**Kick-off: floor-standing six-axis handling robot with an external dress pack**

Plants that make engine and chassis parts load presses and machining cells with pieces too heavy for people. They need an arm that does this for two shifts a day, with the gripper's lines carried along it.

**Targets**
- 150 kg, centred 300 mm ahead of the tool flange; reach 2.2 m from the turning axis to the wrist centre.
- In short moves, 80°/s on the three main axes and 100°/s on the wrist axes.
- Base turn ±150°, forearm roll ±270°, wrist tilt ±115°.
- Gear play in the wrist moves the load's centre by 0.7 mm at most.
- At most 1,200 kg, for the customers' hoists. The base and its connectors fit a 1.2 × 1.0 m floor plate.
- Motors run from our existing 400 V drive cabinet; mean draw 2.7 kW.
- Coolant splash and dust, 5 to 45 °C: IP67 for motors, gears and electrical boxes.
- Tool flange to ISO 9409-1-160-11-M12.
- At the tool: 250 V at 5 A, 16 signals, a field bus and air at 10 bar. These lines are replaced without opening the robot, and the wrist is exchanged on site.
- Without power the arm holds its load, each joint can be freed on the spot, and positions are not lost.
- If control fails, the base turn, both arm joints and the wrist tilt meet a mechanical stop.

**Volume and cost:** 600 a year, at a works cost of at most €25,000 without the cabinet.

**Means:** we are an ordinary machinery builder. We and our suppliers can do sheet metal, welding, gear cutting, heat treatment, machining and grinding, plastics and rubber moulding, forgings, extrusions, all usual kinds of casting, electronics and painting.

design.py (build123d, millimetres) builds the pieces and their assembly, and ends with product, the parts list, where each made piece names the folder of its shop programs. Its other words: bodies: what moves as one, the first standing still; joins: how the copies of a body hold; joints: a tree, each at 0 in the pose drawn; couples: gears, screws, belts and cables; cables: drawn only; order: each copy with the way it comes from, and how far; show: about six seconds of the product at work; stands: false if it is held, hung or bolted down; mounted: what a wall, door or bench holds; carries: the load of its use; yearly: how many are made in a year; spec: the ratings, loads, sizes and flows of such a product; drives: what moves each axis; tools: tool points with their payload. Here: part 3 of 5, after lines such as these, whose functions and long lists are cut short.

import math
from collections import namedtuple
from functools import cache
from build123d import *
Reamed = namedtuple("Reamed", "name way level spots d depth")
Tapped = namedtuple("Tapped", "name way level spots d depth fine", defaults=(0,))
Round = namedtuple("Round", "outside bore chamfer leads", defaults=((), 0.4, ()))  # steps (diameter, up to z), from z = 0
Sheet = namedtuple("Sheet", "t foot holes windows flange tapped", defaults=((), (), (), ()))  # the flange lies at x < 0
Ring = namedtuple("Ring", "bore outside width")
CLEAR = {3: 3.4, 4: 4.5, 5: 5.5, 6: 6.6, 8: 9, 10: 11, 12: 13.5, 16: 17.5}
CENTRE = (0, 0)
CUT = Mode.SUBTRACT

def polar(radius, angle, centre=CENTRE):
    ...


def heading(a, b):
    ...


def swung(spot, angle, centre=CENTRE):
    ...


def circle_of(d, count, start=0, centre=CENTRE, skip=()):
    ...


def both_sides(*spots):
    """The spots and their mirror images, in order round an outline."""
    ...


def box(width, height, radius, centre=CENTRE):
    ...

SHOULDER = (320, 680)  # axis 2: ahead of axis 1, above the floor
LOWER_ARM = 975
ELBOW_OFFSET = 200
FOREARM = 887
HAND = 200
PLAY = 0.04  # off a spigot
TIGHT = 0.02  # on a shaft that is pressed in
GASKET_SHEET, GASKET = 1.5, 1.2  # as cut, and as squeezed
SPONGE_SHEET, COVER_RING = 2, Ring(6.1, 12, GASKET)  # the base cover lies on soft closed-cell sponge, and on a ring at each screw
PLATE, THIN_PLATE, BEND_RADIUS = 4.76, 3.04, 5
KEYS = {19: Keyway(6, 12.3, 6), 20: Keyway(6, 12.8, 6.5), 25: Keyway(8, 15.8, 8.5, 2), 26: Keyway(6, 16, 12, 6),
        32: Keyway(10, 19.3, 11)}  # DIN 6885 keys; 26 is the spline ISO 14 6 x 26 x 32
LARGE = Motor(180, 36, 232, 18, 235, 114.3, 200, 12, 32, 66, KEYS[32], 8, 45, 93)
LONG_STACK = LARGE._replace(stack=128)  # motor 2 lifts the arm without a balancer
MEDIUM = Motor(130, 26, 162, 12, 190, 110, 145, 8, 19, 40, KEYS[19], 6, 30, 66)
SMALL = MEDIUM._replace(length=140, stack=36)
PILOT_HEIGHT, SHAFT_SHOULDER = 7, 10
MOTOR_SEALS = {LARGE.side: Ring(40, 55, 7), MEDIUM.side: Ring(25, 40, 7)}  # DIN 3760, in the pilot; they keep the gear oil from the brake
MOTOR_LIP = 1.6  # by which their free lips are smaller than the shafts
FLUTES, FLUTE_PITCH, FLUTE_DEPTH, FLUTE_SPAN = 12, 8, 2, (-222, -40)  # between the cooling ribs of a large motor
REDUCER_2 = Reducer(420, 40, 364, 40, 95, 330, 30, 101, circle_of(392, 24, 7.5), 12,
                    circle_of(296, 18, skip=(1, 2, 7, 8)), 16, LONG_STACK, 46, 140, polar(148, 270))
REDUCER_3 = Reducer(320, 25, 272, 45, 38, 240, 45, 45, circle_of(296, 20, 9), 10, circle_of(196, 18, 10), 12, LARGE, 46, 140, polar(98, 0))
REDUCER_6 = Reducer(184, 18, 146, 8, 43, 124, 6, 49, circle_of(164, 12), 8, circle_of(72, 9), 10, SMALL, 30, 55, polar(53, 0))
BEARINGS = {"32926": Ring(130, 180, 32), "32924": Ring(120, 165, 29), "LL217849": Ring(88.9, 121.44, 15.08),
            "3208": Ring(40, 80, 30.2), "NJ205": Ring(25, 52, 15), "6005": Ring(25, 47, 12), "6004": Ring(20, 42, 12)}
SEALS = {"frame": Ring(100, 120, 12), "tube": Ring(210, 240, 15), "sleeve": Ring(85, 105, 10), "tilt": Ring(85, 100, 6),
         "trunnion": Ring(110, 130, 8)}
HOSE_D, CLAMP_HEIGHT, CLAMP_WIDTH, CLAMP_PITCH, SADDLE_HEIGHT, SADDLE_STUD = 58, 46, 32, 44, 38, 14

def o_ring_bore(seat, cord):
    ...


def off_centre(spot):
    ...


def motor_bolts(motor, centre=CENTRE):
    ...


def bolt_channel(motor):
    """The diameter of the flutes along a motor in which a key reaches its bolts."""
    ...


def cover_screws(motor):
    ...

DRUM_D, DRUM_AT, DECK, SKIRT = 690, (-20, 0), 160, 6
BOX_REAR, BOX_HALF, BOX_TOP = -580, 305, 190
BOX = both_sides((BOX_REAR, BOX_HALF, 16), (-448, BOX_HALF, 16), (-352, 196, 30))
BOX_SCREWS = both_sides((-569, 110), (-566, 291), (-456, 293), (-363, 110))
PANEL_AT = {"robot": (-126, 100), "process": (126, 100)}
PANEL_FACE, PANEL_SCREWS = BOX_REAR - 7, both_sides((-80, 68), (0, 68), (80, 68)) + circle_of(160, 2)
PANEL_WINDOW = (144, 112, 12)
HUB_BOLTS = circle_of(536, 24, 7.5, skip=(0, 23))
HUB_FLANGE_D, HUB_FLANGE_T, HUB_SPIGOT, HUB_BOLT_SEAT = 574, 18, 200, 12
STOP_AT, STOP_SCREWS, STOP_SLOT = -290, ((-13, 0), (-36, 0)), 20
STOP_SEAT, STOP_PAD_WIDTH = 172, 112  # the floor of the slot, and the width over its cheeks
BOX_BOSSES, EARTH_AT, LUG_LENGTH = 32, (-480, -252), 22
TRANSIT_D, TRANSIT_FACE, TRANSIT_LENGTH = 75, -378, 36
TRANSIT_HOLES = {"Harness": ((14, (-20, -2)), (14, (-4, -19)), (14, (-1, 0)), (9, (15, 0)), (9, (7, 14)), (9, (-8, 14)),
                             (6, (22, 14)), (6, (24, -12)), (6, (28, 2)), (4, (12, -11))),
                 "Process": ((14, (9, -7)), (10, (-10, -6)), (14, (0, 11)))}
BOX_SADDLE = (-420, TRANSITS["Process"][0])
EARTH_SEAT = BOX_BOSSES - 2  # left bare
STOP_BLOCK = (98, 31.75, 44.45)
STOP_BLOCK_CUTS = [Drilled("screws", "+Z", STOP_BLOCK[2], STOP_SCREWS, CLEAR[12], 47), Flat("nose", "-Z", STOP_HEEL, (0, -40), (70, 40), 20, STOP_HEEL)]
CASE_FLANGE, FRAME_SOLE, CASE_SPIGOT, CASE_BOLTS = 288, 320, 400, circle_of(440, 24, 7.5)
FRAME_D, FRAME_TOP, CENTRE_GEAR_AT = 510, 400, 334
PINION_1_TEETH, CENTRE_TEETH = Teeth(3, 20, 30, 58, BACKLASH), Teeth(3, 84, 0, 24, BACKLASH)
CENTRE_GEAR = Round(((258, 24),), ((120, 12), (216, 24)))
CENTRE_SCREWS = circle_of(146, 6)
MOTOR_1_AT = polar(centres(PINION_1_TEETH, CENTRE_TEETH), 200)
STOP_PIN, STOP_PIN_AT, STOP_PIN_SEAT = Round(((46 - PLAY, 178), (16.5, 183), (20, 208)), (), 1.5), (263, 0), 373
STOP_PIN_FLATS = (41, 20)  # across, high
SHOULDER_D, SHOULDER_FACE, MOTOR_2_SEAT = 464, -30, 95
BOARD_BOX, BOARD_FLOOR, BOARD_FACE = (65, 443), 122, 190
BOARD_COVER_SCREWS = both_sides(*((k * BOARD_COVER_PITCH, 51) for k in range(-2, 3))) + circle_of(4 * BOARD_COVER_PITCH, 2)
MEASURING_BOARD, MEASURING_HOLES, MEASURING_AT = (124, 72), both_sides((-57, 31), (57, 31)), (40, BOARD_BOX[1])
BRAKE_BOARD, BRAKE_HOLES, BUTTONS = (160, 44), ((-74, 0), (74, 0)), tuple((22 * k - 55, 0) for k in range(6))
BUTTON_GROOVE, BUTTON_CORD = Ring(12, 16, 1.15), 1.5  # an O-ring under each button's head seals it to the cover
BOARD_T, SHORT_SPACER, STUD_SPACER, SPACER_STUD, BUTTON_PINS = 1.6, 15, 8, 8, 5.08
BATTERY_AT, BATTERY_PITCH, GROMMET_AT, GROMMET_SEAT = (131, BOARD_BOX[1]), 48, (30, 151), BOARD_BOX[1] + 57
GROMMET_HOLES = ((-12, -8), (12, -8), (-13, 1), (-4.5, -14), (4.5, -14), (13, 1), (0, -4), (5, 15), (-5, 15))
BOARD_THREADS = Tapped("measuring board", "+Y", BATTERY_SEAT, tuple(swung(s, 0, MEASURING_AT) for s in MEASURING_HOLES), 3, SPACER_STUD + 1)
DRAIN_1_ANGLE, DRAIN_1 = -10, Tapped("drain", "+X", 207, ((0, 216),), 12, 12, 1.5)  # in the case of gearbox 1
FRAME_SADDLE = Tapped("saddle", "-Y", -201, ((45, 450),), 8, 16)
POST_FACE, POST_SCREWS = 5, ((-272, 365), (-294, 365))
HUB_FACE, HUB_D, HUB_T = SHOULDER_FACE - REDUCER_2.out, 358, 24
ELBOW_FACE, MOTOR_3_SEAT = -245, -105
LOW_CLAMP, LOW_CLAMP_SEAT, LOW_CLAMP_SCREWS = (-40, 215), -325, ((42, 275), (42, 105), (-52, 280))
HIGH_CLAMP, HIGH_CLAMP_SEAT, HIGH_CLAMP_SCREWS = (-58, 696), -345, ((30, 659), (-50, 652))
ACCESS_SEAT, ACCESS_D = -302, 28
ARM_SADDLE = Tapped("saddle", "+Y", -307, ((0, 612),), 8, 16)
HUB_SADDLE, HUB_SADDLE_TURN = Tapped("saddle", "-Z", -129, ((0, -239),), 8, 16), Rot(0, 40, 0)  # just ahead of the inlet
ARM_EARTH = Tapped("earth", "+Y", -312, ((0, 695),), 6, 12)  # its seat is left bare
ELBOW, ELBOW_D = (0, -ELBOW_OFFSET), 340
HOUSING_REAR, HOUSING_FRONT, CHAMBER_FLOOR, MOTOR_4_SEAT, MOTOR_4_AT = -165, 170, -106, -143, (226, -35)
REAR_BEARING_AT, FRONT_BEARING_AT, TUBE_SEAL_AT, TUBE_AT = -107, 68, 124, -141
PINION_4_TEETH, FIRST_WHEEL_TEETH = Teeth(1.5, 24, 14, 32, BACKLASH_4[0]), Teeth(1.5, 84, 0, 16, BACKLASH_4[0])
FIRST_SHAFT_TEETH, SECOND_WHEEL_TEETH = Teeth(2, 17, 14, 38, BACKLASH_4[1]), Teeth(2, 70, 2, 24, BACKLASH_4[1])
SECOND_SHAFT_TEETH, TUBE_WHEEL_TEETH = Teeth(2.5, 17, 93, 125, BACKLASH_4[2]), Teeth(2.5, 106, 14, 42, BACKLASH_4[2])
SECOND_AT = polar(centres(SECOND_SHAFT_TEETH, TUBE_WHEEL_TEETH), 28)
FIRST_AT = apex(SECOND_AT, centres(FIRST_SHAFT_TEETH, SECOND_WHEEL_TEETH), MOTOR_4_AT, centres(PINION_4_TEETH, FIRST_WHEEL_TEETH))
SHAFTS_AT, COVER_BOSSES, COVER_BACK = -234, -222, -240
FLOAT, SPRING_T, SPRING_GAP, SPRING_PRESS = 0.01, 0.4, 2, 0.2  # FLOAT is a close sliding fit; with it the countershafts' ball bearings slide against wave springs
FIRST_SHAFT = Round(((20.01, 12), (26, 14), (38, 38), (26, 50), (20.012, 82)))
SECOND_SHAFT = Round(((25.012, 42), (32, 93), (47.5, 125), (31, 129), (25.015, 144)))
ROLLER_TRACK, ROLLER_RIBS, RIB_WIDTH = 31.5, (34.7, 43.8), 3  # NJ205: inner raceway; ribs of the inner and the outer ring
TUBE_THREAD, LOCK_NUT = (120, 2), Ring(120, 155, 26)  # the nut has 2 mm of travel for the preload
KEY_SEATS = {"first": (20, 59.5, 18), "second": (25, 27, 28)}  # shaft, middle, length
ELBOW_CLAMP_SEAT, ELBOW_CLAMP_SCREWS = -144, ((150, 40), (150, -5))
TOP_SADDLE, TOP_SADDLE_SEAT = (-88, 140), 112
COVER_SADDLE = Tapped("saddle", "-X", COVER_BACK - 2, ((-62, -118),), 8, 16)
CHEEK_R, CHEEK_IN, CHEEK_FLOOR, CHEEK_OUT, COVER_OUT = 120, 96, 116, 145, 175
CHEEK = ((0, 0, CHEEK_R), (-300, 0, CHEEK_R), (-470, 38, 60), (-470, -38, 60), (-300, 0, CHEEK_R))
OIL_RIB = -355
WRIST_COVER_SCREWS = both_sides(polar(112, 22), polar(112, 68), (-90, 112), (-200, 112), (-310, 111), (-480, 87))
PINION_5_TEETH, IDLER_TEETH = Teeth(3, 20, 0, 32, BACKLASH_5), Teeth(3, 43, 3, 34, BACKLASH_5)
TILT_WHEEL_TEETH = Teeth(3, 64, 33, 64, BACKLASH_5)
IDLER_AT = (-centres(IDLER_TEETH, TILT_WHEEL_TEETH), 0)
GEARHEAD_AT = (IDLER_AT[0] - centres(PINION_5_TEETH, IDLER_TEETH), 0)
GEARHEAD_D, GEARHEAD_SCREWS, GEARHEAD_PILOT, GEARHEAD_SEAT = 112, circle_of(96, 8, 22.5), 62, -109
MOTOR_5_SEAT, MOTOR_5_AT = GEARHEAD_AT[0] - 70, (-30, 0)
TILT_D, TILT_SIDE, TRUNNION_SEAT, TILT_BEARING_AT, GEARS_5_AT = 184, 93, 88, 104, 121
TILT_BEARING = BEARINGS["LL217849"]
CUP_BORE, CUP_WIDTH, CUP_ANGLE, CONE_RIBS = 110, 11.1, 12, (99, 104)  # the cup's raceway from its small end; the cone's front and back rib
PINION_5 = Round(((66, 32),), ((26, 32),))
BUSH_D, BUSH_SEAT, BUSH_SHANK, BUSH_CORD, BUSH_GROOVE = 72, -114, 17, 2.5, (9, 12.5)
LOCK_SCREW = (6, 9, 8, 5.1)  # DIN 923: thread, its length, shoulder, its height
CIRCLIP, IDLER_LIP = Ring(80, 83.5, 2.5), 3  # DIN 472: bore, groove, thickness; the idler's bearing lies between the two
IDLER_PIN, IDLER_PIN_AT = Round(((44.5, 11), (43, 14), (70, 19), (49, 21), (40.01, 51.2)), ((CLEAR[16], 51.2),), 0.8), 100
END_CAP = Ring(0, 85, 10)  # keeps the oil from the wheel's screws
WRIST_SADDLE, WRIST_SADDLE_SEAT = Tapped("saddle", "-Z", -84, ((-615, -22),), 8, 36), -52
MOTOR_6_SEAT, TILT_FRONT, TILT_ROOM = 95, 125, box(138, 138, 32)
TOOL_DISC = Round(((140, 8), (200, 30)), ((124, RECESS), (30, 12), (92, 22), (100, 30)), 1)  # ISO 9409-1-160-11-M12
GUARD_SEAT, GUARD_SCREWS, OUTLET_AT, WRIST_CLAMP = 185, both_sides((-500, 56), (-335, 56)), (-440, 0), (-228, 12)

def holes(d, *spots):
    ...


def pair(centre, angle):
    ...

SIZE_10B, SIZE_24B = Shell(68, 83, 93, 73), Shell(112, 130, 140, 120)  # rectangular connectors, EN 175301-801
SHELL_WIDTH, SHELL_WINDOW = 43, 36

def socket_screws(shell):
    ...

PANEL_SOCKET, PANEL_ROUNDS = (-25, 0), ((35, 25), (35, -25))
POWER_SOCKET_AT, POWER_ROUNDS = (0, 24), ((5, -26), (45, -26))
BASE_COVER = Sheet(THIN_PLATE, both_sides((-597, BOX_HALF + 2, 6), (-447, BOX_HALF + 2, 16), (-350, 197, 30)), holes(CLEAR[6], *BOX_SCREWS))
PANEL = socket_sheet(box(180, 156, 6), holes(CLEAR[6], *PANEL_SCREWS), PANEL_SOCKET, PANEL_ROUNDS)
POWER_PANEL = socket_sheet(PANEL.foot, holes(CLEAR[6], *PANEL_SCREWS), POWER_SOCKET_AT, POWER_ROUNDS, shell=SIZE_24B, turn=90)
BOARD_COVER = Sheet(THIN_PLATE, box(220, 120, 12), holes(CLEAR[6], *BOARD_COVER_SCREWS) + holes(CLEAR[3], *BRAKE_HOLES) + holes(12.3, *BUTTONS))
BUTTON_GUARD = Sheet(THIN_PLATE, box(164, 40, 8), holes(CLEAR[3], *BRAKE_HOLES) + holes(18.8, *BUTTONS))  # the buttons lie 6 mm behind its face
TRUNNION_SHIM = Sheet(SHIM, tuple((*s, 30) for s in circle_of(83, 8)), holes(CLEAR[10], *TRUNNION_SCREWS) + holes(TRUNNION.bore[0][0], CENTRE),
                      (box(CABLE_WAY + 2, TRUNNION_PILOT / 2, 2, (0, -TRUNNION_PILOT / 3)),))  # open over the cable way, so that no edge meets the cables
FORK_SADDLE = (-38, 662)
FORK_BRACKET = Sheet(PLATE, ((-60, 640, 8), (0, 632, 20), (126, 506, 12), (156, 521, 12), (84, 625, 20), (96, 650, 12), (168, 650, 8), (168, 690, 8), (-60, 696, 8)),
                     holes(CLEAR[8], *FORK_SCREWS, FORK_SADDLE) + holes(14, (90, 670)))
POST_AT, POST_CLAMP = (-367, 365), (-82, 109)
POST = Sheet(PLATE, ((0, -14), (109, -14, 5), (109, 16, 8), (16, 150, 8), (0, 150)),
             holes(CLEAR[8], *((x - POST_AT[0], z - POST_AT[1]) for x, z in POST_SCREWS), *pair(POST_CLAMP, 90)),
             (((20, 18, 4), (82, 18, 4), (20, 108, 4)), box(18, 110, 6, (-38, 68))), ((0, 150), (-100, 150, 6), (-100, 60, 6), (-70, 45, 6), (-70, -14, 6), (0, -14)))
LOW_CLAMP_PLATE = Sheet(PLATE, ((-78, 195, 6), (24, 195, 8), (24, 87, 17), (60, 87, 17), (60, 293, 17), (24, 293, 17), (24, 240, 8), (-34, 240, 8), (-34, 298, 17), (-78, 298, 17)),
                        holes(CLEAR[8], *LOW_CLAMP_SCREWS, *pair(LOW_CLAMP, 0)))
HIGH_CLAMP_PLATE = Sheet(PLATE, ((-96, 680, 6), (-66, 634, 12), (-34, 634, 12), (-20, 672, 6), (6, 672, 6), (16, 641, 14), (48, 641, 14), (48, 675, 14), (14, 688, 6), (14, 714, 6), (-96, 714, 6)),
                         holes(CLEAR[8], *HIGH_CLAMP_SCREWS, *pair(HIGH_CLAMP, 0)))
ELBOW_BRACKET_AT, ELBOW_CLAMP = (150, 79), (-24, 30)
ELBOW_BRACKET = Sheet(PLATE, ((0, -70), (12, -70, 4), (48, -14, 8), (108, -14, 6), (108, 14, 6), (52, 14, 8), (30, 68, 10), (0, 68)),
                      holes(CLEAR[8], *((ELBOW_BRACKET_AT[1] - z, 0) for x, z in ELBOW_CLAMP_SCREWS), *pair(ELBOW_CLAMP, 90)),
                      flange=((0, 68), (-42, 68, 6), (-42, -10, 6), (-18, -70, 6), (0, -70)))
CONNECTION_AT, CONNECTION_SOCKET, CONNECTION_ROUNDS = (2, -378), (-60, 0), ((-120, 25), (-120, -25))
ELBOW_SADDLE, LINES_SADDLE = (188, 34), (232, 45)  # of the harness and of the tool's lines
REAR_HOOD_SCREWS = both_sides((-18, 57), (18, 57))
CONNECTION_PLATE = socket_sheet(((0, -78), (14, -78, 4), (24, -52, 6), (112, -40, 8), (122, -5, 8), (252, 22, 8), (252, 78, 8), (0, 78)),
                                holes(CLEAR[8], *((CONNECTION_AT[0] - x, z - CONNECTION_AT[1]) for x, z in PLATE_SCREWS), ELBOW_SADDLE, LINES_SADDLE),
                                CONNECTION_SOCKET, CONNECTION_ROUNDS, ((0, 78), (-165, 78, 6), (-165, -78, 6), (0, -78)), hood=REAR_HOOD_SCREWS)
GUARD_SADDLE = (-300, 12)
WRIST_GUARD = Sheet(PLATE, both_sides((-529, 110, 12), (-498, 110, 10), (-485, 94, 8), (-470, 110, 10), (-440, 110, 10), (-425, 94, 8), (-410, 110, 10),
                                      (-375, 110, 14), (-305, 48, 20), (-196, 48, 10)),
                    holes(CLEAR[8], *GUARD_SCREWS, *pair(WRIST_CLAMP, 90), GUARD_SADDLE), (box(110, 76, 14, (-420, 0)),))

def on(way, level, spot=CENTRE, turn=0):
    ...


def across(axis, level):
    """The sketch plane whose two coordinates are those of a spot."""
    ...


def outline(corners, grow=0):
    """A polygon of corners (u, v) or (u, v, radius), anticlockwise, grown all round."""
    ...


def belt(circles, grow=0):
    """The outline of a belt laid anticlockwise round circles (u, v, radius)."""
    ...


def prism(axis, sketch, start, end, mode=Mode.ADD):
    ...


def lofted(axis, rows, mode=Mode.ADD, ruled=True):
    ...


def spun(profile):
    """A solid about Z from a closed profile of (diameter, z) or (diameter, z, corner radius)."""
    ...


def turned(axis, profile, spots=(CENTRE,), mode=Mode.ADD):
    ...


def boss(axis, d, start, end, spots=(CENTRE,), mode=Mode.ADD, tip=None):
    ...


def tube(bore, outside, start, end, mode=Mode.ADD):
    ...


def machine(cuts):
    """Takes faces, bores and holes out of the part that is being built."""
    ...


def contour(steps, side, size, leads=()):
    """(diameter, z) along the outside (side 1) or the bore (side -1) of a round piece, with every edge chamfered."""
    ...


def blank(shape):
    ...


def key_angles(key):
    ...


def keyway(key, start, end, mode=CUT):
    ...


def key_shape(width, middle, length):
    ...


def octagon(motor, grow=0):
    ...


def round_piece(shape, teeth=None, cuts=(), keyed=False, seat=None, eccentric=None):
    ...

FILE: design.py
def make_stop_pin():
    width, height = STOP_PIN_FLATS
    with BuildPart() as pin:
        blank(STOP_PIN)
        for side in (-1, 1):
            prism("Y", outline(((-30, -1), (30, -1), (30, height), (-30, height))), side * width / 2, side * 30, CUT)
    return pin.part


def make_stop_block():
    with BuildPart() as block:
        Box(*STOP_BLOCK, align=(Align.CENTER, Align.CENTER, Align.MIN))
        machine(STOP_BLOCK_CUTS)
    return block.part


# ---------------------------------------------------------------- sheet metal
def leg(sheet, corners):
    with BuildSketch() as sketch:
        add(outline(corners))
        for window in sheet.windows:
            add(outline(window), mode=CUT)
        for d, *_, spot in (*sheet.holes, *sheet.tapped):
            with Locations(spot):
                Circle(d / 2, mode=CUT)
    return sketch.sketch


def folded(sheet):
    outer = BEND_RADIUS + sheet.t
    with BuildPart() as piece:
        prism("Z", leg(sheet, sheet.foot), 0, sheet.t)
        if sheet.flange:
            edge = outline(((sheet.foot[0][1], 0), (sheet.foot[-1][1], 0), (sheet.foot[-1][1], sheet.t), (sheet.foot[0][1], sheet.t)))
            revolve(across("X", 0) * edge, Axis((0, 0, outer), (0, 1, 0)), 90)
            extrude(Plane((-outer, 0, outer), x_dir=(0, 0, -1), z_dir=(1, 0, 0)) * leg(sheet, sheet.flange), sheet.t, dir=(1, 0, 0))
    return piece.part


def make_base_cover():
    return folded(BASE_COVER)


def make_connector_panel():
    return folded(PANEL)


def make_power_panel():
    return folded(POWER_PANEL)


def make_button_guard():
    return folded(BUTTON_GUARD)


def make_trunnion_shim():
    return folded(TRUNNION_SHIM)


def make_board_cover():
    return folded(BOARD_COVER)


def make_fork_bracket():
    return folded(FORK_BRACKET)


def make_hose_post():
    return folded(POST)


def make_low_clamp_plate():
    return folded(LOW_CLAMP_PLATE)


def make_high_clamp_plate():
    return folded(HIGH_CLAMP_PLATE)


def make_elbow_bracket():
    return folded(ELBOW_BRACKET)


def make_connection_plate():
    return folded(CONNECTION_PLATE)


def make_wrist_guard():
    return folded(WRIST_GUARD)


def gasket(rim, openings, bolt_holes, t=GASKET_SHEET):
    with BuildPart() as sheet:
        prism("Z", rim, 0, t)
        for opening in openings:
            prism("Z", opening, 0, t, CUT)
        for d, spot in bolt_holes:
            boss("Z", d, 0, t, [spot], CUT)
    return sheet.part


def make_base_gasket():
    return gasket(outline(BOX, -1), [outline(BOX, -22)], holes(COVER_RING.outside, *BOX_SCREWS), SPONGE_SHEET)


def make_board_gasket():
    return gasket(outline(BOARD_COVER.foot), [outline(BOARD_COVER.foot, -17)], holes(CLEAR[6], *BOARD_COVER_SCREWS))


def make_panel_gasket():
    return gasket(outline(PANEL.foot), [outline(box(*PANEL_WINDOW))], holes(CLEAR[6], *PANEL_SCREWS))


def make_wrist_gasket():
    return gasket(belt(CHEEK), (belt(CHEEK, -17) - outline(box(12, 260, 3, (OIL_RIB, 0)))).faces(), holes(CLEAR[6], *WRIST_COVER_SCREWS))


def motor_gasket(motor):
    return gasket(octagon(motor), [], holes(CLEAR[5], *cover_screws(motor)) + holes(bolt_channel(motor), *motor_bolts(motor)) + holes(motor.side - 32, CENTRE))


def make_large_motor_gasket():
    return motor_gasket(LARGE)


def make_small_motor_gasket():
    return motor_gasket(SMALL)

def make_measuring_board():
    return folded(Sheet(BOARD_T, box(*MEASURING_BOARD, 2), holes(3.2, *MEASURING_HOLES)))


def make_brake_board():
    return folded(Sheet(BOARD_T, box(*BRAKE_BOARD, 2), holes(3.2, *BRAKE_HOLES) + holes(1.3, *(s for b in BUTTONS for s in circle_of(BUTTON_PINS, 2, 90, b)))))


# ---------------------------------------------------------------- bought motors: the flange is z = 0, the shaft points up
def motor_inside(motor):
    """Bearing, stator diameter, and the z of the stator's and of the rear bearing's far ends"""
    bearing = Ring(40, 68, 15) if motor.side == LARGE.side else BEARINGS["6005"]
    end = -48 - motor.stack
    return bearing, motor.side - 28, end, end - 4 - bearing.width


def motor_socket(motor):
    """Length, width and height of the plug, the height of its socket from the axis, and its z."""
    return (80, 50, 26, motor.side / 2 + 10, 45 - motor.length) if motor.side == LARGE.side else (40, 34, 20, motor.side / 2 + 4, 25 - motor.length)


def plug_nose(length, width, grow=0):
    return outline(((4 - length / 2, 4 - width / 2, 9), *box(length - 8, width - 8, 3)[1:]), grow)  # one corner keys it


def o_ring_groove(seat, cord, z):
    tube(o_ring_bore(seat, cord), seat + 1, z - 0.7 * cord, z + 0.7 * cord, CUT)


def cover_threads(motor):
    return Tapped("cover", "-Z", -motor.length, cover_screws(motor), 5, 10)


def shaft_thread(motor):
    return Tapped("shaft end", "+Z", motor.reach, (CENTRE,), motor.end_screw, 2.5 * motor.end_screw)


def make_motor_case(motor):
    bearing, stator, stator_end, web = motor_inside(motor)
    length, width, _, socket, middle = motor_socket(motor)
    with BuildPart() as case:
        prism("Z", outline(box(motor.side, motor.side, 5)), -motor.flange_t, 0)
        boss("Z", motor.flange_d, -motor.flange_t, 0, mode=Mode.INTERSECT)
        prism("Z", octagon(motor), -motor.length, -motor.flange_t)
        boss("Z", bolt_channel(motor), -motor.length, -motor.flange_t, motor_bolts(motor), CUT)
        boss("Z", CLEAR[motor.bolt], -motor.flange_t, 0, motor_bolts(motor), CUT)
        turned("Z", [(0, 0), (motor.pilot - PLAY, 0), *contour(((motor.pilot - PLAY, PILOT_HEIGHT),), 1, 0.8)[2:], (0, PILOT_HEIGHT)])
        o_ring_groove(motor.pilot, 2, PILOT_HEIGHT / 2)
        if motor.side == LARGE.side:
            with BuildSketch(across("Z", FLUTE_SPAN[0])) as flutes:
                with PolarLocations(motor.side / 2, 3, 90, 270), GridLocations(0, FLUTE_PITCH, 1, FLUTES):
                    Rectangle(2 * FLUTE_DEPTH, FLUTE_PITCH / 2)
            extrude(flutes.sketch, FLUTE_SPAN[1] - FLUTE_SPAN[0], mode=CUT)
        prism("X", outline(box(width + 8, length + 8, 6, (0, middle))), motor.side / 2 - 1, socket)
        extrude(on("+X", socket, (0, middle), 90) * plug_nose(length, width), 7, dir=(-1, 0, 0), mode=CUT)
        turned("Z", [(0, -motor.length), (stator - 4, -motor.length), (stator - 4, web), (bearing.outside, web), (bearing.outside, stator_end - 4), (stator, stator_end - 4),
                     (stator, -20), (bearing.outside, -20), (bearing.outside, bearing.width - 20), (bearing.bore + 0.2, bearing.width - 20), (bearing.bore + 0.2, 8), (0, 8)], mode=CUT)
        boss("Z", MOTOR_SEALS[motor.side].outside, 0, PILOT_HEIGHT, mode=CUT)
        machine([cover_threads(motor)])
    return case.part


def make_motor_stator(motor):
    _, d, end, _ = motor_inside(motor)
    with BuildPart() as stator:
        tube(0.6 * d, d, end + 12, -36)
        tube(0.66 * d, 0.9 * d, end, -24)  # end windings
    return stator.part


def make_motor_rotor(motor):
    bearing, stator, end, web = motor_inside(motor)
    with BuildPart() as rotor:
        boss("Z", 12, -motor.length - 12, web)
        boss("Z", bearing.bore - PLAY, web - 24, SHAFT_SHOULDER)
        boss("Z", bearing.bore + 8, end - 3.9, -20.1)
        boss("Z", 0.6 * stator - 1.6, end + 12, -36)  # magnets
        turned("Z", [(0, 0), *contour(((motor.shaft + TIGHT, motor.reach),), 1, 0.8), (0, motor.reach)])
        prism("X", key_shape(motor.key.width, (SHAFT_SHOULDER + motor.reach) / 2, motor.reach - SHAFT_SHOULDER - 6), motor.key.seat, motor.key.top - 0.3)
        machine([shaft_thread(motor)])
    return rotor.part


def make_motor_bearing(motor):
    bearing = motor_inside(motor)[0]
    with BuildPart() as ring:
        tube(bearing.bore, bearing.outside, 0, bearing.width)
    return ring.part


def make_motor_seal(motor):
    return lip_seal(*MOTOR_SEALS[motor.side], MOTOR_LIP)


def make_motor_brake(motor):
    bearing, stator, _, web = motor_inside(motor)
    with BuildPart() as brake:
        tube(bearing.bore + 0.4, stator - 10, 4 - motor.length, web)
        tube(stator - 22, stator, web - 12, web - 6, CUT)  # lining between armature and plate
    return brake.part


def make_motor_resolver(motor):
    with BuildPart() as resolver:
        tube(12.6, 52, -motor.length - 12, 4 - motor.length)
    return resolver.part


def make_motor_plug(motor):
    length, width, height, *_ = motor_socket(motor)
    with BuildPart() as plug:
        prism("Z", outline(box(length, width, 5)), 0, height)
        fillet(plug.edges().group_by(Axis.Z)[-1], 2)
        prism("Z", plug_nose(length, width, TIGHT), -6, 0)
    return plug.part


# ---------------------------------------------------------------- bought reducers: the mounting face is z = 0, the output looks up
def reducer_seal(reducer):
    """Cord and z of the O-ring on the spigot"""
    return (2, -4.5) if reducer is REDUCER_6 else (4, -12)


def carrier_threads(reducer):
    return Tapped("output", "+Z", reducer.out, reducer.taps, reducer.tap, 2.1 * reducer.tap)


def make_reducer_case(reducer):
    r, bore = reducer, reducer.carrier + 0.06
    with BuildPart() as case:
        turned("Z", [(bore, -r.spigot), (r.body - 2, -r.spigot), (r.body - PLAY, 1 - r.spigot), (r.body - PLAY, 0), (r.flange_d, 0), (r.flange_d, r.flange_t, 2),
                     (r.body, r.flange_t, 2), (r.body, r.front, 3), (bore, r.front)])
        tube(bore - 1, r.carrier + 12, 5.95, r.front - 11.95, CUT)  # main bearings
        o_ring_groove(r.body, *reducer_seal(r))
        boss("Z", CLEAR[r.bolt], 0, r.flange_t, r.bolts, CUT)
    return case.part


def make_reducer_carrier(reducer, motor_gap):
    r = reducer
    with BuildPart() as carrier:
        turned("Z", [(0, -r.rear), (r.carrier - PLAY, -r.rear), (r.carrier - PLAY, r.out - 1), (r.carrier - 2, r.out), (0, r.out)])
        boss("Z", r.carrier + 11, 6, r.front - 12)
        boss("Z", r.gear_d + 1, -r.rear, r.gear_end - motor_gap + 12, mode=CUT)
        machine([carrier_threads(r), Reamed("dowel", "+Z", r.out, (r.dowel,), 8, 10)])
    return carrier.part


def make_input_gear(reducer):
    motor = reducer.motor
    with BuildPart() as gear:
        tube(CLEAR[motor.end_screw], reducer.gear_d, SHAFT_SHOULDER, reducer.gear_end)
        boss("Z", motor.shaft + TIGHT + PLAY, 0, motor.reach + 2, mode=CUT)
        keyway(motor.key, 0, motor.reach + 2)
    return gear.part


def make_gearbox_1_hub():
    top = DECK + HUB_FLANGE_T
    with BuildPart() as hub:
        turned("Z", [(100, DECK - 8), (HUB_SPIGOT - 2, DECK - 8), (HUB_SPIGOT - PLAY, DECK - 7), (HUB_SPIGOT - PLAY, DECK), (HUB_FLANGE_D, DECK), (HUB_FLANGE_D, top, 3),
                     (340, top, 4), (340, 215), (364, 215), (364, 290), (340, 290), (340, 310), (131, 310), (131, 262), (141, 262), (141, 238), (131, 238), (131, 192), (100, 192)])
        prism("Z", outline(box(40, 200, 2, (294, 0))), DECK, top, CUT)
        boss("Z", CLEAR[16], DECK, top, HUB_BOLTS, CUT)
        boss("Z", 27, DECK + HUB_BOLT_SEAT, top, HUB_BOLTS, CUT)
        boss("Z", 22, DECK, top, CASE_BOLTS, CUT)  # the case's bolts and their driver pass here
    return hub.part


def make_gearbox_1_case():
    with BuildPart() as case:
        turned("Z", [(340.1, 186), (396, 186), (396, 200), (416, 200, 3), (416, 228, 3), (404, 232), (404, CASE_FLANGE, 4), (472, CASE_FLANGE, 3), (472, FRAME_SOLE),
                     (CASE_SPIGOT - PLAY, FRAME_SOLE), (CASE_SPIGOT - PLAY, FRAME_SOLE + 7.5), (CASE_SPIGOT - 2, FRAME_SOLE + 8.5), (382, FRAME_SOLE + 8.5), (382, 312),
                     (340.1, 312), (340.1, 290.05), (365, 290.05), (365, 214.95), (340.1, 214.95)])
        o_ring_groove(CASE_SPIGOT, 3, FRAME_SOLE + 4)
        boss("Z", CLEAR[12], CASE_FLANGE, FRAME_SOLE, CASE_BOLTS, CUT)
        seat, floor = DRAIN_1.level, DRAIN_1.level - DRAIN_1.depth
        port = spun([(0, 165), (8, 165), (8, floor), (DRAIN_1.d, floor), (DRAIN_1.d, seat), (20, seat), (20, seat + 3), (0, seat + 3)])
        add(Rot(0, 0, DRAIN_1_ANGLE) * on("+X", 0, DRAIN_1.spots[0]) * port, mode=CUT)
    return case.part


INPUT_THREADS = Tapped("centre gear", "+Z", CENTRE_GEAR_AT, CENTRE_SCREWS, 8, 15)


def make_gearbox_1_input():
    with BuildPart() as shaft:
        tube(104, 130.9, 196, CENTRE_GEAR_AT)
        tube(104, 140, 238.05, 261.95)
        tube(104, 170, 312, CENTRE_GEAR_AT)
        tube(104, CENTRE_GEAR.bore[0][0] - PLAY, CENTRE_GEAR_AT, CENTRE_GEAR_AT + 10)
        machine([INPUT_THREADS])
    return shaft.part


GEARHEAD_IN = (0, -CHEEK_IN - MOTOR_5_AT[0])
GEARHEAD_MOTOR = Tapped("motor", "-X", MOTOR_5_SEAT - GEARHEAD_AT[0], motor_bolts(SMALL, GEARHEAD_IN), 8, 15)
GEARHEAD_THREADS = Tapped("flange", "+Z", 0, GEARHEAD_SCREWS, 8, 14)
GEARHEAD_SHOULDER = GEARS_5_AT - 1 - CHEEK_IN
GEARHEAD_END = Tapped("shaft end", "+Z", GEARHEAD_SHOULDER + 30, (CENTRE,), 8, 20)


def make_gearhead_case():
    face = GEARHEAD_MOTOR.level
    with BuildPart() as case:
        turned("Z", [(0, -122), (GEARHEAD_D, -122, 8), (GEARHEAD_D, 0), (GEARHEAD_PILOT - PLAY, 0), (GEARHEAD_PILOT - PLAY, 14, 2), (0, 14)])
        prism("X", outline(box(128, 128, 24, GEARHEAD_IN)), face, face + 22)
        boss("X", 96, face + 20, 0, [GEARHEAD_IN])
        boss("X", SMALL.pilot, face, face + PILOT_HEIGHT + 1, [GEARHEAD_IN], CUT)
        boss("X", 31, face, 0, [GEARHEAD_IN], CUT)
        boss("Z", 36.1, -110, 15, mode=CUT)
        boss("Z", 47, -95.05, -19.95, mode=CUT)
        o_ring_groove(GEARHEAD_PILOT, 2, 7)
        machine([GEARHEAD_MOTOR, GEARHEAD_THREADS])
    return case.part


def make_gearhead_output():
    key = KEYS[PINION_5.bore[0][0]]
    with BuildPart() as shaft:
        boss("Z", 36, -108, GEARHEAD_SHOULDER)
        boss("Z", 46, -95, -20)
        boss("Z", PINION_5.bore[0][0] + TIGHT, 0, GEARHEAD_END.level)
        keyway(key._replace(top=key.top - 0.3), GEARHEAD_SHOULDER, GEARHEAD_END.level, Mode.ADD)
        machine([GEARHEAD_END])
    return shaft.part


# ---------------------------------------------------------------- standard parts
def hexagon(across_flats):
    return outline(circle_of(across_flats / math.cos(math.radians(30)), 6))


HEADS = {3: (5.5, 2.5), 4: (7, 3), 5: (8.5, 4), 6: (10, 5), 8: (13, 6), 10: (16, 8), 12: (18, 10), 16: (24, 14)}  # ISO 4762: head, key


@cache
def make_screw(d, length):
    head, key = HEADS[d]
    with BuildPart() as screw:
        turned("Z", [(0, -length), (d - 1.2, -length), (d, 0.6 - length), (d, 0), (head, 0), (head, 0.9 * d), (head - 0.2 * d, d), (0, d)])
        prism("Z", hexagon(key), 0.45 * d, d, CUT)
    return screw.part


def make_hexagon_bolt(d, length, across_flats, head):
    with BuildPart() as bolt:
        turned("Z", [(0, -length), (d - 2, -length), (d, 1 - length), (d, 0), (0, 0)])
        prism("Z", hexagon(across_flats), 0, head)
    return bolt.part


def make_wave_spring(name):
    """Four waves, drawn a little higher than the gap that they press open."""
    d, rise = BEARINGS[name].outside, SPRING_GAP + SPRING_PRESS - SPRING_T
    half = [(0.05 * d, rise), (0.26 * d, 0), (0.32 * d, 0), (0.45 * d, rise), (d, rise)]
    wave = [(-x, z) for x, z in half[::-1]] + half
    with BuildPart() as spring:
        prism("Y", outline(wave + [(x, z + SPRING_T) for x, z in wave[::-1]]), -d, d)
        tube(d - 8, d - 0.6, -1, 2 * SPRING_GAP, Mode.INTERSECT)
    return spring.part


def make_ring(bore, outside, width, chamfer=0.3):
    return round_piece(Round(((outside, width),), ((bore, width),), chamfer))


def make_bearing(name, inner):
    """One ring of a bearing; the balls or rollers stand on the inner ring as a collar"""
    bore, outside, width = BEARINGS[name]
    race = bore + 0.32 * (outside - bore)
    with BuildPart() as ring:
        if outside < 50:
            blank(Round(((race if inner else outside, width),), ((bore if inner else race + 0.5, width),), 0.3))
            if inner:
                tube(race - 1, race + 2.5, 0.35 * width, 0.65 * width)
            else:
                tube(race - 1, race + 2.6, 0.35 * width - 0.03, 0.65 * width + 0.03, CUT)
        elif inner:
            blank(Round(((race, width),), ((bore, width),)))
            tube(race - 1, race + 0.36 * (outside - bore), 0.25 * width, 0.75 * width)
        else:
            blank(Round(((outside, width),), ((outside - 0.32 * (outside - bore), 1), (race + 0.1, width - 1), (outside - 0.32 * (outside - bore), width)), 0.3))
            tube(race - 1, race + 0.36 * (outside - bore) + 0.1, 0.25 * width - 0.03, 0.75 * width + 0.03, CUT)
    return ring.part


def make_roller_bearing(inner):
    """The inner ring with its one rib, or the outer ring, which keeps the rollers; these are drawn as one ring"""
    bore, outside, width = BEARINGS["NJ205"]
    inner_rib, outer_rib = ROLLER_RIBS
    with BuildPart() as ring:
        if inner:
            blank(Round(((inner_rib, RIB_WIDTH), (ROLLER_TRACK, width)), ((bore, width),)))
        else:
            blank(Round(((outside, width),), ((outer_rib, RIB_WIDTH + PLAY / 2), (ROLLER_TRACK + PLAY, width - RIB_WIDTH), (outer_rib, width)), 0.3))
    return ring.part


def make_tilt_bearing(inner):
    """The cone, whose rollers are drawn as one ring, or the cup, out of which it lifts toward +Z"""
    bore, outside, width = TILT_BEARING
    raceway = lambda z: CUP_BORE + 2 * z * math.tan(math.radians(CUP_ANGLE))
    with BuildPart() as ring:
        if inner:
            blank(Round(tuple(zip(CONE_RIBS, (CUP_WIDTH - 1, width))), ((bore, width),)))
            turned("Z", [(bore + 2, 2), (raceway(2) - PLAY, 2), (raceway(CUP_WIDTH) - PLAY, CUP_WIDTH), (bore + 2, CUP_WIDTH)])
        else:
            blank(Round(((outside, CUP_WIDTH),), ()))
            boss("Z", raceway(0), 0, CUP_WIDTH, mode=CUT, tip=raceway(CUP_WIDTH))
    return ring.part


def lip_seal(bore, outside, width, tight=0.2):
    with BuildPart() as seal:
        turned("Z", [(bore + 2, 0), (outside, 0), (outside, width), (outside - 4, width), (outside - 4, 2), (bore + 6, 2), (bore + 5, width - 1),
                     (bore - tight, width - 1), (bore - tight, width - 2.5)])
    return seal.part


def make_seal(name):
    return lip_seal(*SEALS[name])


def make_o_ring(seat, cord):
    with BuildPart() as ring:
        Torus((o_ring_bore(seat, cord) + cord) / 2, cord / 2)
    return ring.part


def make_key(name):
    shaft, middle, length = KEY_SEATS[name]
    with BuildPart() as key:
        prism("X", key_shape(KEYS[shaft].width, middle, length), KEYS[shaft].seat, KEYS[shaft].top - 0.3)
    return key.part


def make_lock_nut():
    bore, outside, width = LOCK_NUT
    with BuildPart() as nut:
        blank(Round(((outside, width - 3), (bore + 20, width)), ((bore, width),), 1))
        with PolarLocations(outside / 2, 3):
            Box(10, 12, 2 * width, mode=CUT)
        for angle in (60, 180, 300):  # sockets of the locking screws
            extrude(Rot(0, 0, angle) * (across("X", outside / 2 - 5) * Pos(0, 10) * hexagon(4)), 6, dir=polar(1, angle), mode=CUT)
    return nut.part


def make_nut(d, across_flats, height):
    with BuildPart() as nut:
        prism("Z", hexagon(across_flats), 0, height)
        boss("Z", d, 0, height, mode=CUT)
    return nut.part


def make_end_cap():
    with BuildPart() as cap:
        _, d, height = END_CAP
        turned("Z", [(0, 0), (d + 0.4, 0, 1), (d + 0.4, height), (d - 5, height), (d - 5, 2), (0, 2)])
    return cap.part


def make_earth_lug():
    with BuildPart() as lug:
        prism("Z", belt(((0, 0, 6), (12, 0, 2.5))), 0, 1)
        boss("X", 6, 11, LUG_LENGTH, [(0, 3.2)])
        boss("Z", CLEAR[6], 0, 1, mode=CUT)
    return lug.part


def make_dowel(d, length):
    return round_piece(Round(((d, length),), (), d / 10))


def make_circlip():
    bore, groove, t = CIRCLIP
    eyes = both_sides(polar(bore / 2 - 4, 20))
    with BuildPart() as clip:
        boss("Z", groove, 0, t)
        boss("Z", groove - 10.5, 0, t, [(1.75, 0)], CUT)
        prism("Z", outline((CENTRE, *both_sides(polar(groove, 15)))), 0, t, CUT)
        boss("Z", 8.5, 0, t, eyes)
        boss("Z", 3, 0, t, eyes, CUT)
    return clip.part


def make_lock_screw():
    d, length, shoulder, height = LOCK_SCREW
    with BuildPart() as screw:
        turned("Z", [(0, -length), (d - 1.2, -length), (d, 0.6 - length), (d, 0), (shoulder, 0), (shoulder, height), (13, height), (13, height + 3.1, 0.8), (0, height + 3.1)])
        prism("Z", outline(both_sides((-7, 0.8), (7, 0.8))), height + 1.6, height + 4, CUT)
    return screw.part


def make_damper(d, height, stud, length):
    with BuildPart() as damper:
        turned("Z", [(0, -length), (stud, -length), (stud, 0), (d, 0), (d - 2, height, 2), (0, height)])
    return damper.part


def make_oil_plug():
    with BuildPart() as plug:
        turned("Z", [(0, -10), (12, -10), (12, 0), (17, 0), (17, 3), (0, 3)])
        prism("Z", hexagon(6), -4, 3, CUT)
    return plug.part


def make_cap():
    with BuildPart() as cap:
        turned("Z", [(0, 0), (ACCESS_D - 4, 0), (ACCESS_D - 4, -8), (ACCESS_D - 1, -8), (ACCESS_D + 0.6, -6), (ACCESS_D + 0.6, 0), (34, 0), (33, 3), (0, 3)])
    return cap.part


def make_grommet():
    with BuildPart() as grommet:
        turned("Z", [(0, -13), (43, -13), (44.8, -11), (44.8, 0), (49, 0), (49, 5, 2), (0, 5)])
        boss("Z", 6, -13, 5, GROMMET_HOLES, CUT)
    return grommet.part


def make_transit(name):
    """A rubber block between two pressure plates, drawn as its bolts swell it"""
    plate, rubber, end = TRANSIT_D - 3, TRANSIT_D + 0.6, TRANSIT_LENGTH
    with BuildPart() as transit:
        turned("Z", [(0, 0), (plate, 0), (plate, 3), (rubber, 5), (rubber, end - 5), (plate, end - 3), (plate, end), (0, end)])
        for angle in (70, 150, 225, 295):
            prism("Z", Pos(polar(29, angle)) * hexagon(8), -4, 0)
        for d, spot in TRANSIT_HOLES[name]:
            boss("Z", d, 0, end, [spot], CUT)
    return transit.part


def spacer_threads(length):
    return [Tapped("end", "-Z", 0, (CENTRE,), 3, 5.5), Tapped("end", "+Z", length, (CENTRE,), 3, 5.5)]


def make_spacer(length):
    with BuildPart() as spacer:
        prism("Z", hexagon(5.5), 0, length)
        machine(spacer_threads(length))
    return spacer.part


def make_stud_spacer():
    with BuildPart() as spacer:
        prism("Z", hexagon(5.5), 0, STUD_SPACER)
        boss("Z", 3, -SPACER_STUD, 0)
        machine(spacer_threads(STUD_SPACER)[1:])
    return spacer.part


def make_button():
    body = THIN_PLATE + SHORT_SPACER
    with BuildPart() as button:
        turned("Z", [(0, -body), (10.5, -body), (10.5, -9), (12, -9), (12, 0), (18, 0), (17, 3), (9, 3), (9, 6), (0, 6)])
        tube(BUTTON_GROOVE.bore, BUTTON_GROOVE.outside, 0, BUTTON_GROOVE.width, CUT)
        boss("Z", 1.2, -body - 4, -body, circle_of(BUTTON_PINS, 2, 90))
    return button.part


def make_button_o_ring():
    with BuildPart() as ring:
        Torus((BUTTON_GROOVE.bore + BUTTON_CORD) / 2, BUTTON_CORD / 2)
    return ring.part


def make_battery():
    with BuildPart() as battery:
        prism("Z", outline(box(36, 66, 16)), 0, 4)
        prism("Z", outline(box(36, 34, 8)), 4, 44)
        boss("Z", CLEAR[6], 0, 4, circle_of(BATTERY_PITCH, 2, 90), CUT)
    return battery.part


SOCKET_BACK, HOOD_LENGTH, ROUND_BACK, ROUND_FRONT = 60, 80, 30, 40
CODES = {"Signal": 80, "Brake": 120, "Bus": 160}  # degrees between the two keyways of a round socket


def make_socket(shell):
    with BuildPart() as socket:
        prism("Z", outline(box(SHELL_WINDOW - 1, shell.window - 1, 4)), -SOCKET_BACK, 0)
        prism("Z", outline(box(SHELL_WIDTH, shell.flange, 4)), 0, 4)
        prism("Z", outline(box(SHELL_WIDTH, shell.hood, 5)), 4, 24)
        prism("Z", plug_nose(SHELL_WIDTH, shell.hood), 10, 24, CUT)
        boss("Z", CLEAR[4], 0, 4, socket_screws(shell), CUT)
    return socket.part


def make_hood():
    with BuildPart() as hood:
        prism("Z", plug_nose(43, 73, TIGHT), 11, 24)
        lofted("Z", [(24, outline(box(43, 73, 5))), (HOOD_LENGTH - 22, outline(box(43, 73, 5))), (HOOD_LENGTH - 10, outline(box(38, 44, 8)))])
        prism("Z", hexagon(30), HOOD_LENGTH - 10, HOOD_LENGTH)
    return hood.part


def make_rear_hood():
    """It shuts in the terminals of the socket at the elbow, and its gland grips the cable"""
    room, depth = box(44, 95, 5), SOCKET_BACK + 10
    with BuildPart() as hood:
        prism("Z", outline(box(52, 126, 6)), 0, 4)
        prism("Z", outline(room, 3), 4, depth)
        fillet(hood.edges().group_by(Axis.Z)[-1], 3)
        prism("Z", hexagon(30), depth, depth + 16)
        turned("Z", [(0, depth), (28, depth), (28, depth + 26, 5), (0, depth + 26)])
        prism("Z", outline(room), 0, depth - 4, CUT)
        boss("Z", 14, 0, depth + 26, mode=CUT)
        boss("Z", CLEAR[4], 0, 4, REAR_HOOD_SCREWS, CUT)
    return hood.part


def make_round_socket(code=None):
    with BuildPart() as socket:
        turned("Z", [(0, -ROUND_BACK), (17, -ROUND_BACK), (17, -10), (20, -10), (20, 0), (24, 0), (24, ROUND_FRONT - 10), (19, ROUND_FRONT), (0, ROUND_FRONT)])
        prism("Z", hexagon(27), 0, 6)
        for angle in (0, code) if code else ():
            prism("Z", outline([swung(c, angle) for c in both_sides((10.5, 1.5), (13, 1.5))]), 16, ROUND_FRONT, CUT)
    return socket.part


def make_air_coupling():
    with BuildPart() as coupling:
        add(make_round_socket())
        boss("Z", 10, -ROUND_BACK, ROUND_FRONT, mode=CUT)
    return coupling.part


def make_tool_plug():
    with BuildPart() as plug:
        turned("Z", [(0, 0), (18, 0), (24, 14), (24, 44), (28, 44), (28, 64), (20, 64), (20, 52), (0, 52)])
    return plug.part


def make_air_nipple():
    with BuildPart() as nipple:
        turned("Z", [(10, 0), (20, 0), (20, 32), (16, 32), (16, 64), (10, 64)])
        prism("Z", hexagon(24), 44, 64)
        boss("Z", 14, 44, 64, mode=CUT)
    return nipple.part


CLAMP_THREADS = Tapped("foot", "-Z", 0, pair(CENTRE, 90), 8, 13)


def make_hose_clamp():
    with BuildPart() as clamp:
        prism("X", outline(((-36, 0, 3), (36, 0, 3), (40, 62, 14), (20, 86, 14), (-20, 86, 14), (-40, 62, 14))), -CLAMP_WIDTH / 2, CLAMP_WIDTH / 2)
        prism("X", outline(box(98, 20, 4, (0, CLAMP_HEIGHT))), -11, 11)  # hinge and latch
        boss("X", HOSE_D, -CLAMP_WIDTH, CLAMP_WIDTH, [(0, CLAMP_HEIGHT)], CUT)
        machine([CLAMP_THREADS])
    return clamp.part


def make_cable_saddle():
    """It opens at its hinge to take the finished loom; the rubber insert that grips the bundle is not drawn"""
    with BuildPart() as saddle:
        prism("X", belt(((0, SADDLE_HEIGHT, 28), (-9, 3, 3), (9, 3, 3))), -9, 9)
        boss("X", 7, -6, 6, circle_of(54, 2, 0, (0, SADDLE_HEIGHT)))  # hinge and latch
        boss("X", 46, -10, 10, [(0, SADDLE_HEIGHT)], CUT)
        boss("Z", 8, -SADDLE_STUD, 1)
    return saddle.part


# ---------------------------------------------------------------- places
ELBOW_Z = SHOULDER[1] + LOWER_ARM
ARM_Z, WRIST_X = ELBOW_Z + ELBOW_OFFSET, SHOULDER[0] + FOREARM
ORIGINS = {body: Pos(origin) for origin, bodies in (
    ((0, 0, 0), ("base", "frame", "centre gear", "rotor 1", "rotor 2")),
    ((SHOULDER[0], 0, SHOULDER[1]), ("lower arm",)),
    ((SHOULDER[0], 0, ARM_Z), ("housing", "rotor 3", "rotor 4", "first shaft", "second shaft")),
    ((WRIST_X, 0, ARM_Z), ("wrist", "rotor 5", "gearhead shaft", "idler", "tilt", "rotor 6", "flange", "collar", "plug 1", "plug 2", "plug 3"))) for body in bodies}


def at(body, way, level, spots=(CENTRE,), turn=0):
    return [(body, ORIGINS[body] * on(way, level, spot, turn)) for spot in spots]


def upon(hosts, level=0, spots=(CENTRE,), way="+Z", turn=0, body=None):
    """Places in the coordinates of other copies."""
    return [(body or own, place * on(way, level, spot, turn)) for own, place in hosts for spot in spots]


def under(faces, t=GASKET_SHEET):
    """The places of gaskets, which are drawn as cut and so reach into both faces."""
    return upon(faces, -(GASKET + t) / 2)


def keys_on(shaft, name):
    return [place for angle in key_angles(KEYS[KEY_SEATS[name][0]]) for place in upon(shaft, turn=angle)]


def meshed(turn, teeth, centre, other, other_centre):
    """The turn at which a second gear meshes with the first."""
    line = heading(centre, other_centre)
    return line + 180 + 180 / other.count + (line - turn) * teeth.count / other.count


PINION_1_TURN = meshed(0, CENTRE_TEETH, CENTRE, PINION_1_TEETH, MOTOR_1_AT)
SECOND_TURN = meshed(0, TUBE_WHEEL_TEETH, CENTRE, SECOND_SHAFT_TEETH, SECOND_AT)
FIRST_TURN = meshed(SECOND_TURN, SECOND_WHEEL_TEETH, SECOND_AT, FIRST_SHAFT_TEETH, FIRST_AT)
PINION_4_TURN = meshed(FIRST_TURN, FIRST_WHEEL_TEETH, FIRST_AT, PINION_4_TEETH, MOTOR_4_AT)
IDLER_TURN = meshed(0, TILT_WHEEL_TEETH, CENTRE, IDLER_TEETH, IDLER_AT)
PINION_5_TURN = meshed(IDLER_TURN, IDLER_TEETH, IDLER_AT, PINION_5_TEETH, GEARHEAD_AT)

SIZES = {"Large": (LARGE, (1, 3)), "Shoulder": (LONG_STACK, (2,)), "Medium": (MEDIUM, (4,)), "Small": (SMALL, (5, 6))}
MOTORS = dict(sorted((axis, motor) for motor, axes in SIZES.values() for axis in axes))
# body, way of the shaft, seat, spot, turn of the case, turn of the rotor
MOUNTS = {1: ("frame", "-Z", FRAME_TOP, MOTOR_1_AT, -90, -PINION_1_TURN), 2: ("frame", "-Y", MOTOR_2_SEAT, SHOULDER, -90, 0),
          3: ("housing", "-Y", MOTOR_3_SEAT, ELBOW, 180, 0), 4: ("housing", "-X", MOTOR_4_SEAT, MOTOR_4_AT, 90, -PINION_4_TURN),
          5: ("wrist", "+X", MOTOR_5_SEAT, MOTOR_5_AT, 0, 0), 6: ("tilt", "+X", MOTOR_6_SEAT, CENTRE, 90, 0)}
STATOR = {axis: at(body, way, seat, [spot], turn) for axis, (body, way, seat, spot, turn, _) in MOUNTS.items()}
ROTOR = {axis: at(f"rotor {axis}", way, seat, [spot], turn) for axis, (_, way, seat, spot, _, turn) in MOUNTS.items()}
PLUG = {axis: upon(STATOR[axis], motor_socket(motor)[3], [(0, motor_socket(motor)[4])], "+X", 90) for axis, motor in MOTORS.items()}
COVER = {axis: upon(STATOR[axis], -motor.length - GASKET, way="-Z") for axis, motor in MOTORS.items()}
REDUCERS = {2: (REDUCER_2, at("frame", "-Y", SHOULDER_FACE, [SHOULDER]), "lower arm"), 3: (REDUCER_3, at("housing", "-Y", ELBOW_FACE, [ELBOW]), "lower arm"),
            6: (REDUCER_6, at("tilt", "+X", TILT_FRONT), "flange")}
TUBE = at("wrist", "+X", TUBE_AT - FOREARM)
FIRST = at("first shaft", "+X", SHAFTS_AT, [FIRST_AT], FIRST_TURN)
SECOND = at("second shaft", "+X", SHAFTS_AT, [SECOND_AT], SECOND_TURN)
GEARHEAD = at("wrist", "-Y", -CHEEK_IN, [GEARHEAD_AT])
BUSH = at("wrist", "-Y", BUSH_SEAT + BUSH_SHANK, [off_centre(GEARHEAD_AT)], 180)
OUTPUT_5 = upon(GEARHEAD, turn=PINION_5_TURN, body="gearhead shaft")
IDLER_END = at("wrist", "-Y", -IDLER_PIN_AT - IDLER_PIN.outside[-1][1], [off_centre(IDLER_AT)])
DISC = at("flange", "+X", HAND - TOOL_DISC.outside[-1][1])
PANELS = at("base", "-X", PANEL_FACE, PANEL_AT.values())
LID = at("frame", "-Y", BOARD_FACE + THIN_PLATE, [BOARD_BOX])
SHORT_SPACERS = upon(LID, THIN_PLATE, BRAKE_HOLES)
BOARD_SPACERS = at("frame", *BOARD_THREADS[1:4])
HOSE_POST = at("frame", "-Y", POST_FACE + PLATE, [POST_AT])
SHELF = at("housing", "-Y", ELBOW_CLAMP_SEAT, [ELBOW_BRACKET_AT], -90)
CONNECTION = at("housing", "+Y", MOTOR_3_SEAT, [CONNECTION_AT], 180)
FOLD = BEND_RADIUS + PLATE


def on_flange(bracket, spots):
    return upon(bracket, -FOLD, [(v, FOLD - u) for u, v in spots], "-X", 90)


CLAMPS = (on_flange(HOSE_POST, [POST_CLAMP]) + at("lower arm", "-Y", LOW_CLAMP_SEAT - PLATE, [LOW_CLAMP], 90)
          + at("lower arm", "-Y", HIGH_CLAMP_SEAT - PLATE, [HIGH_CLAMP], 90) + on_flange(SHELF, [ELBOW_CLAMP]) + at("wrist", "+Y", GUARD_SEAT + PLATE, [WRIST_CLAMP]))
SADDLES = {name: places[0] for name, places in {
    "fork": at("frame", "-Y", MOTOR_2_SEAT, [FORK_SADDLE], 135),
    "top": at("housing", "+X", TOP_SADDLE_SEAT, [TOP_SADDLE]),
    "guard": at("wrist", "+Y", GUARD_SEAT + PLATE, [GUARD_SADDLE]),
    "lines": upon(CONNECTION, PLATE, [LINES_SADDLE], turn=35),
    "hub": upon([("lower arm", ORIGINS["lower arm"] * HUB_SADDLE_TURN)], HUB_SADDLE.level, HUB_SADDLE.spots, HUB_SADDLE.way, 180),
    "box": at("base", "+Z", BOX_BOSSES, [BOX_SADDLE]),
    "frame": at("frame", *FRAME_SADDLE[1:4]),
    "arm": at("lower arm", *ARM_SADDLE[1:4], -90),
    "elbow": upon(CONNECTION, 0, [ELBOW_SADDLE], "-Z", -80),
    "cover": at("housing", *COVER_SADDLE[1:4], -75),
    "wrist": at("wrist", "+Z", WRIST_SADDLE_SEAT, WRIST_SADDLE.spots)}.items()}
EARTH_WASHER, EARTH_SEATS = Ring(6.4, 11, 0.7), at("base", "+Z", EARTH_SEAT, [EARTH_AT], 90) + at("lower arm", *ARM_EARTH[1:4], 90)
EARTH = upon(EARTH_SEATS, EARTH_WASHER.width)

SOCKETS = upon(PANELS[:1], PLATE, [POWER_SOCKET_AT], turn=90) + upon(PANELS[1:], PLATE, [PANEL_SOCKET]) + on_flange(CONNECTION, [CONNECTION_SOCKET])
REAR_HOOD = upon(SOCKETS[2:], -PLATE, way="-Z")
ROUNDS = upon(PANELS[:1], PLATE, POWER_ROUNDS) + upon(PANELS[1:], PLATE, PANEL_ROUNDS) + on_flange(CONNECTION, CONNECTION_ROUNDS)
HOSE_END = (1452, 30, 1455)
LEAD_ENDS = ((1446, 32, 1068), (1420, 18, 1075), (1446, 2, 1050))
TOOL_ENDS = [(f"plug {n}", Pos(end) * on("-Z", 0)) for n, end in enumerate(LEAD_ENDS, 1)]
# each bearing's places; its outer ring stays on the second body
RACES = {"32926": (upon(TUBE, FRONT_BEARING_AT - TUBE_AT), "housing"), "32924": (upon(TUBE, REAR_BEARING_AT - TUBE_AT), "housing"),
         "6004": (upon(FIRST) + upon(FIRST, FIRST_SHAFT.outside[-1][1] - 12), "housing"),
         "6005": (SECOND, "housing"), "NJ205": (upon(SECOND, SECOND_SHAFT.outside[-2][1]), "housing"),
         "LL217849": (at("tilt", "-Y", -TILT_BEARING_AT) + at("tilt", "+Y", TILT_BEARING_AT), "wrist"),
         "3208": (at("wrist", "-Y", -GEARS_5_AT, [IDLER_AT]), "idler")}

# under the heads of screws, or under stud spacers, that pass from an oil room or the board box to the open; their rubber lips are not drawn
BONDED = {3: (Ring(3.6, 7.5, 1), upon(SHORT_SPACERS, -THIN_PLATE, way="-Z")),
          8: (Ring(8.7, 14, 1), upon(GEARHEAD, -GEARHEAD_SEAT - CHEEK_IN, GEARHEAD_SCREWS))}
ON_BONDED = {d: upon(places, ring.width) for d, (ring, places) in BONDED.items()}

# name: thread, length, places; all are fitted with thread locker, and those in the load path are grade 12.9
SCREWS = {
    "Hub bolt": (16, 35, at("base", "+Z", DECK + HUB_BOLT_SEAT, HUB_BOLTS)),
    "Frame bolt": (12, 55, at("frame", "-Z", CASE_FLANGE, CASE_BOLTS)),
    "Centre gear screw": (8, 25, at("centre gear", "+Z", CENTRE_GEAR_AT + 12, CENTRE_SCREWS)),
    "Stop block screw": (12, 65, upon(at("base", "+Z", STOP_SEAT, [(STOP_AT, 0)]), STOP_BLOCK[2], STOP_SCREWS)),
    "Base cover screw": (6, 12, at("base", "+Z", BOX_TOP + THIN_PLATE, BOX_SCREWS)),
    "Earth screw": (6, 12, upon(EARTH, 1)),
    "Panel screw": (6, 16, upon(PANELS, PLATE, PANEL_SCREWS)),
    "Socket screw": (4, 10, upon(SOCKETS[:1], 4, socket_screws(SIZE_24B)) + upon(SOCKETS[1:], 4, socket_screws(SIZE_10B)) + upon(REAR_HOOD, 4, REAR_HOOD_SCREWS)),
    **{f"Gearbox {axis} bolt": (r.bolt, length, upon(case, r.flange_t, r.bolts)) for (axis, (r, case, _)), length in zip(REDUCERS.items(), (60, 45, 35))},
    "Shoulder bolt": (16, 50, at("lower arm", "-Y", HUB_FACE - HUB_T, REDUCER_2.taps)),
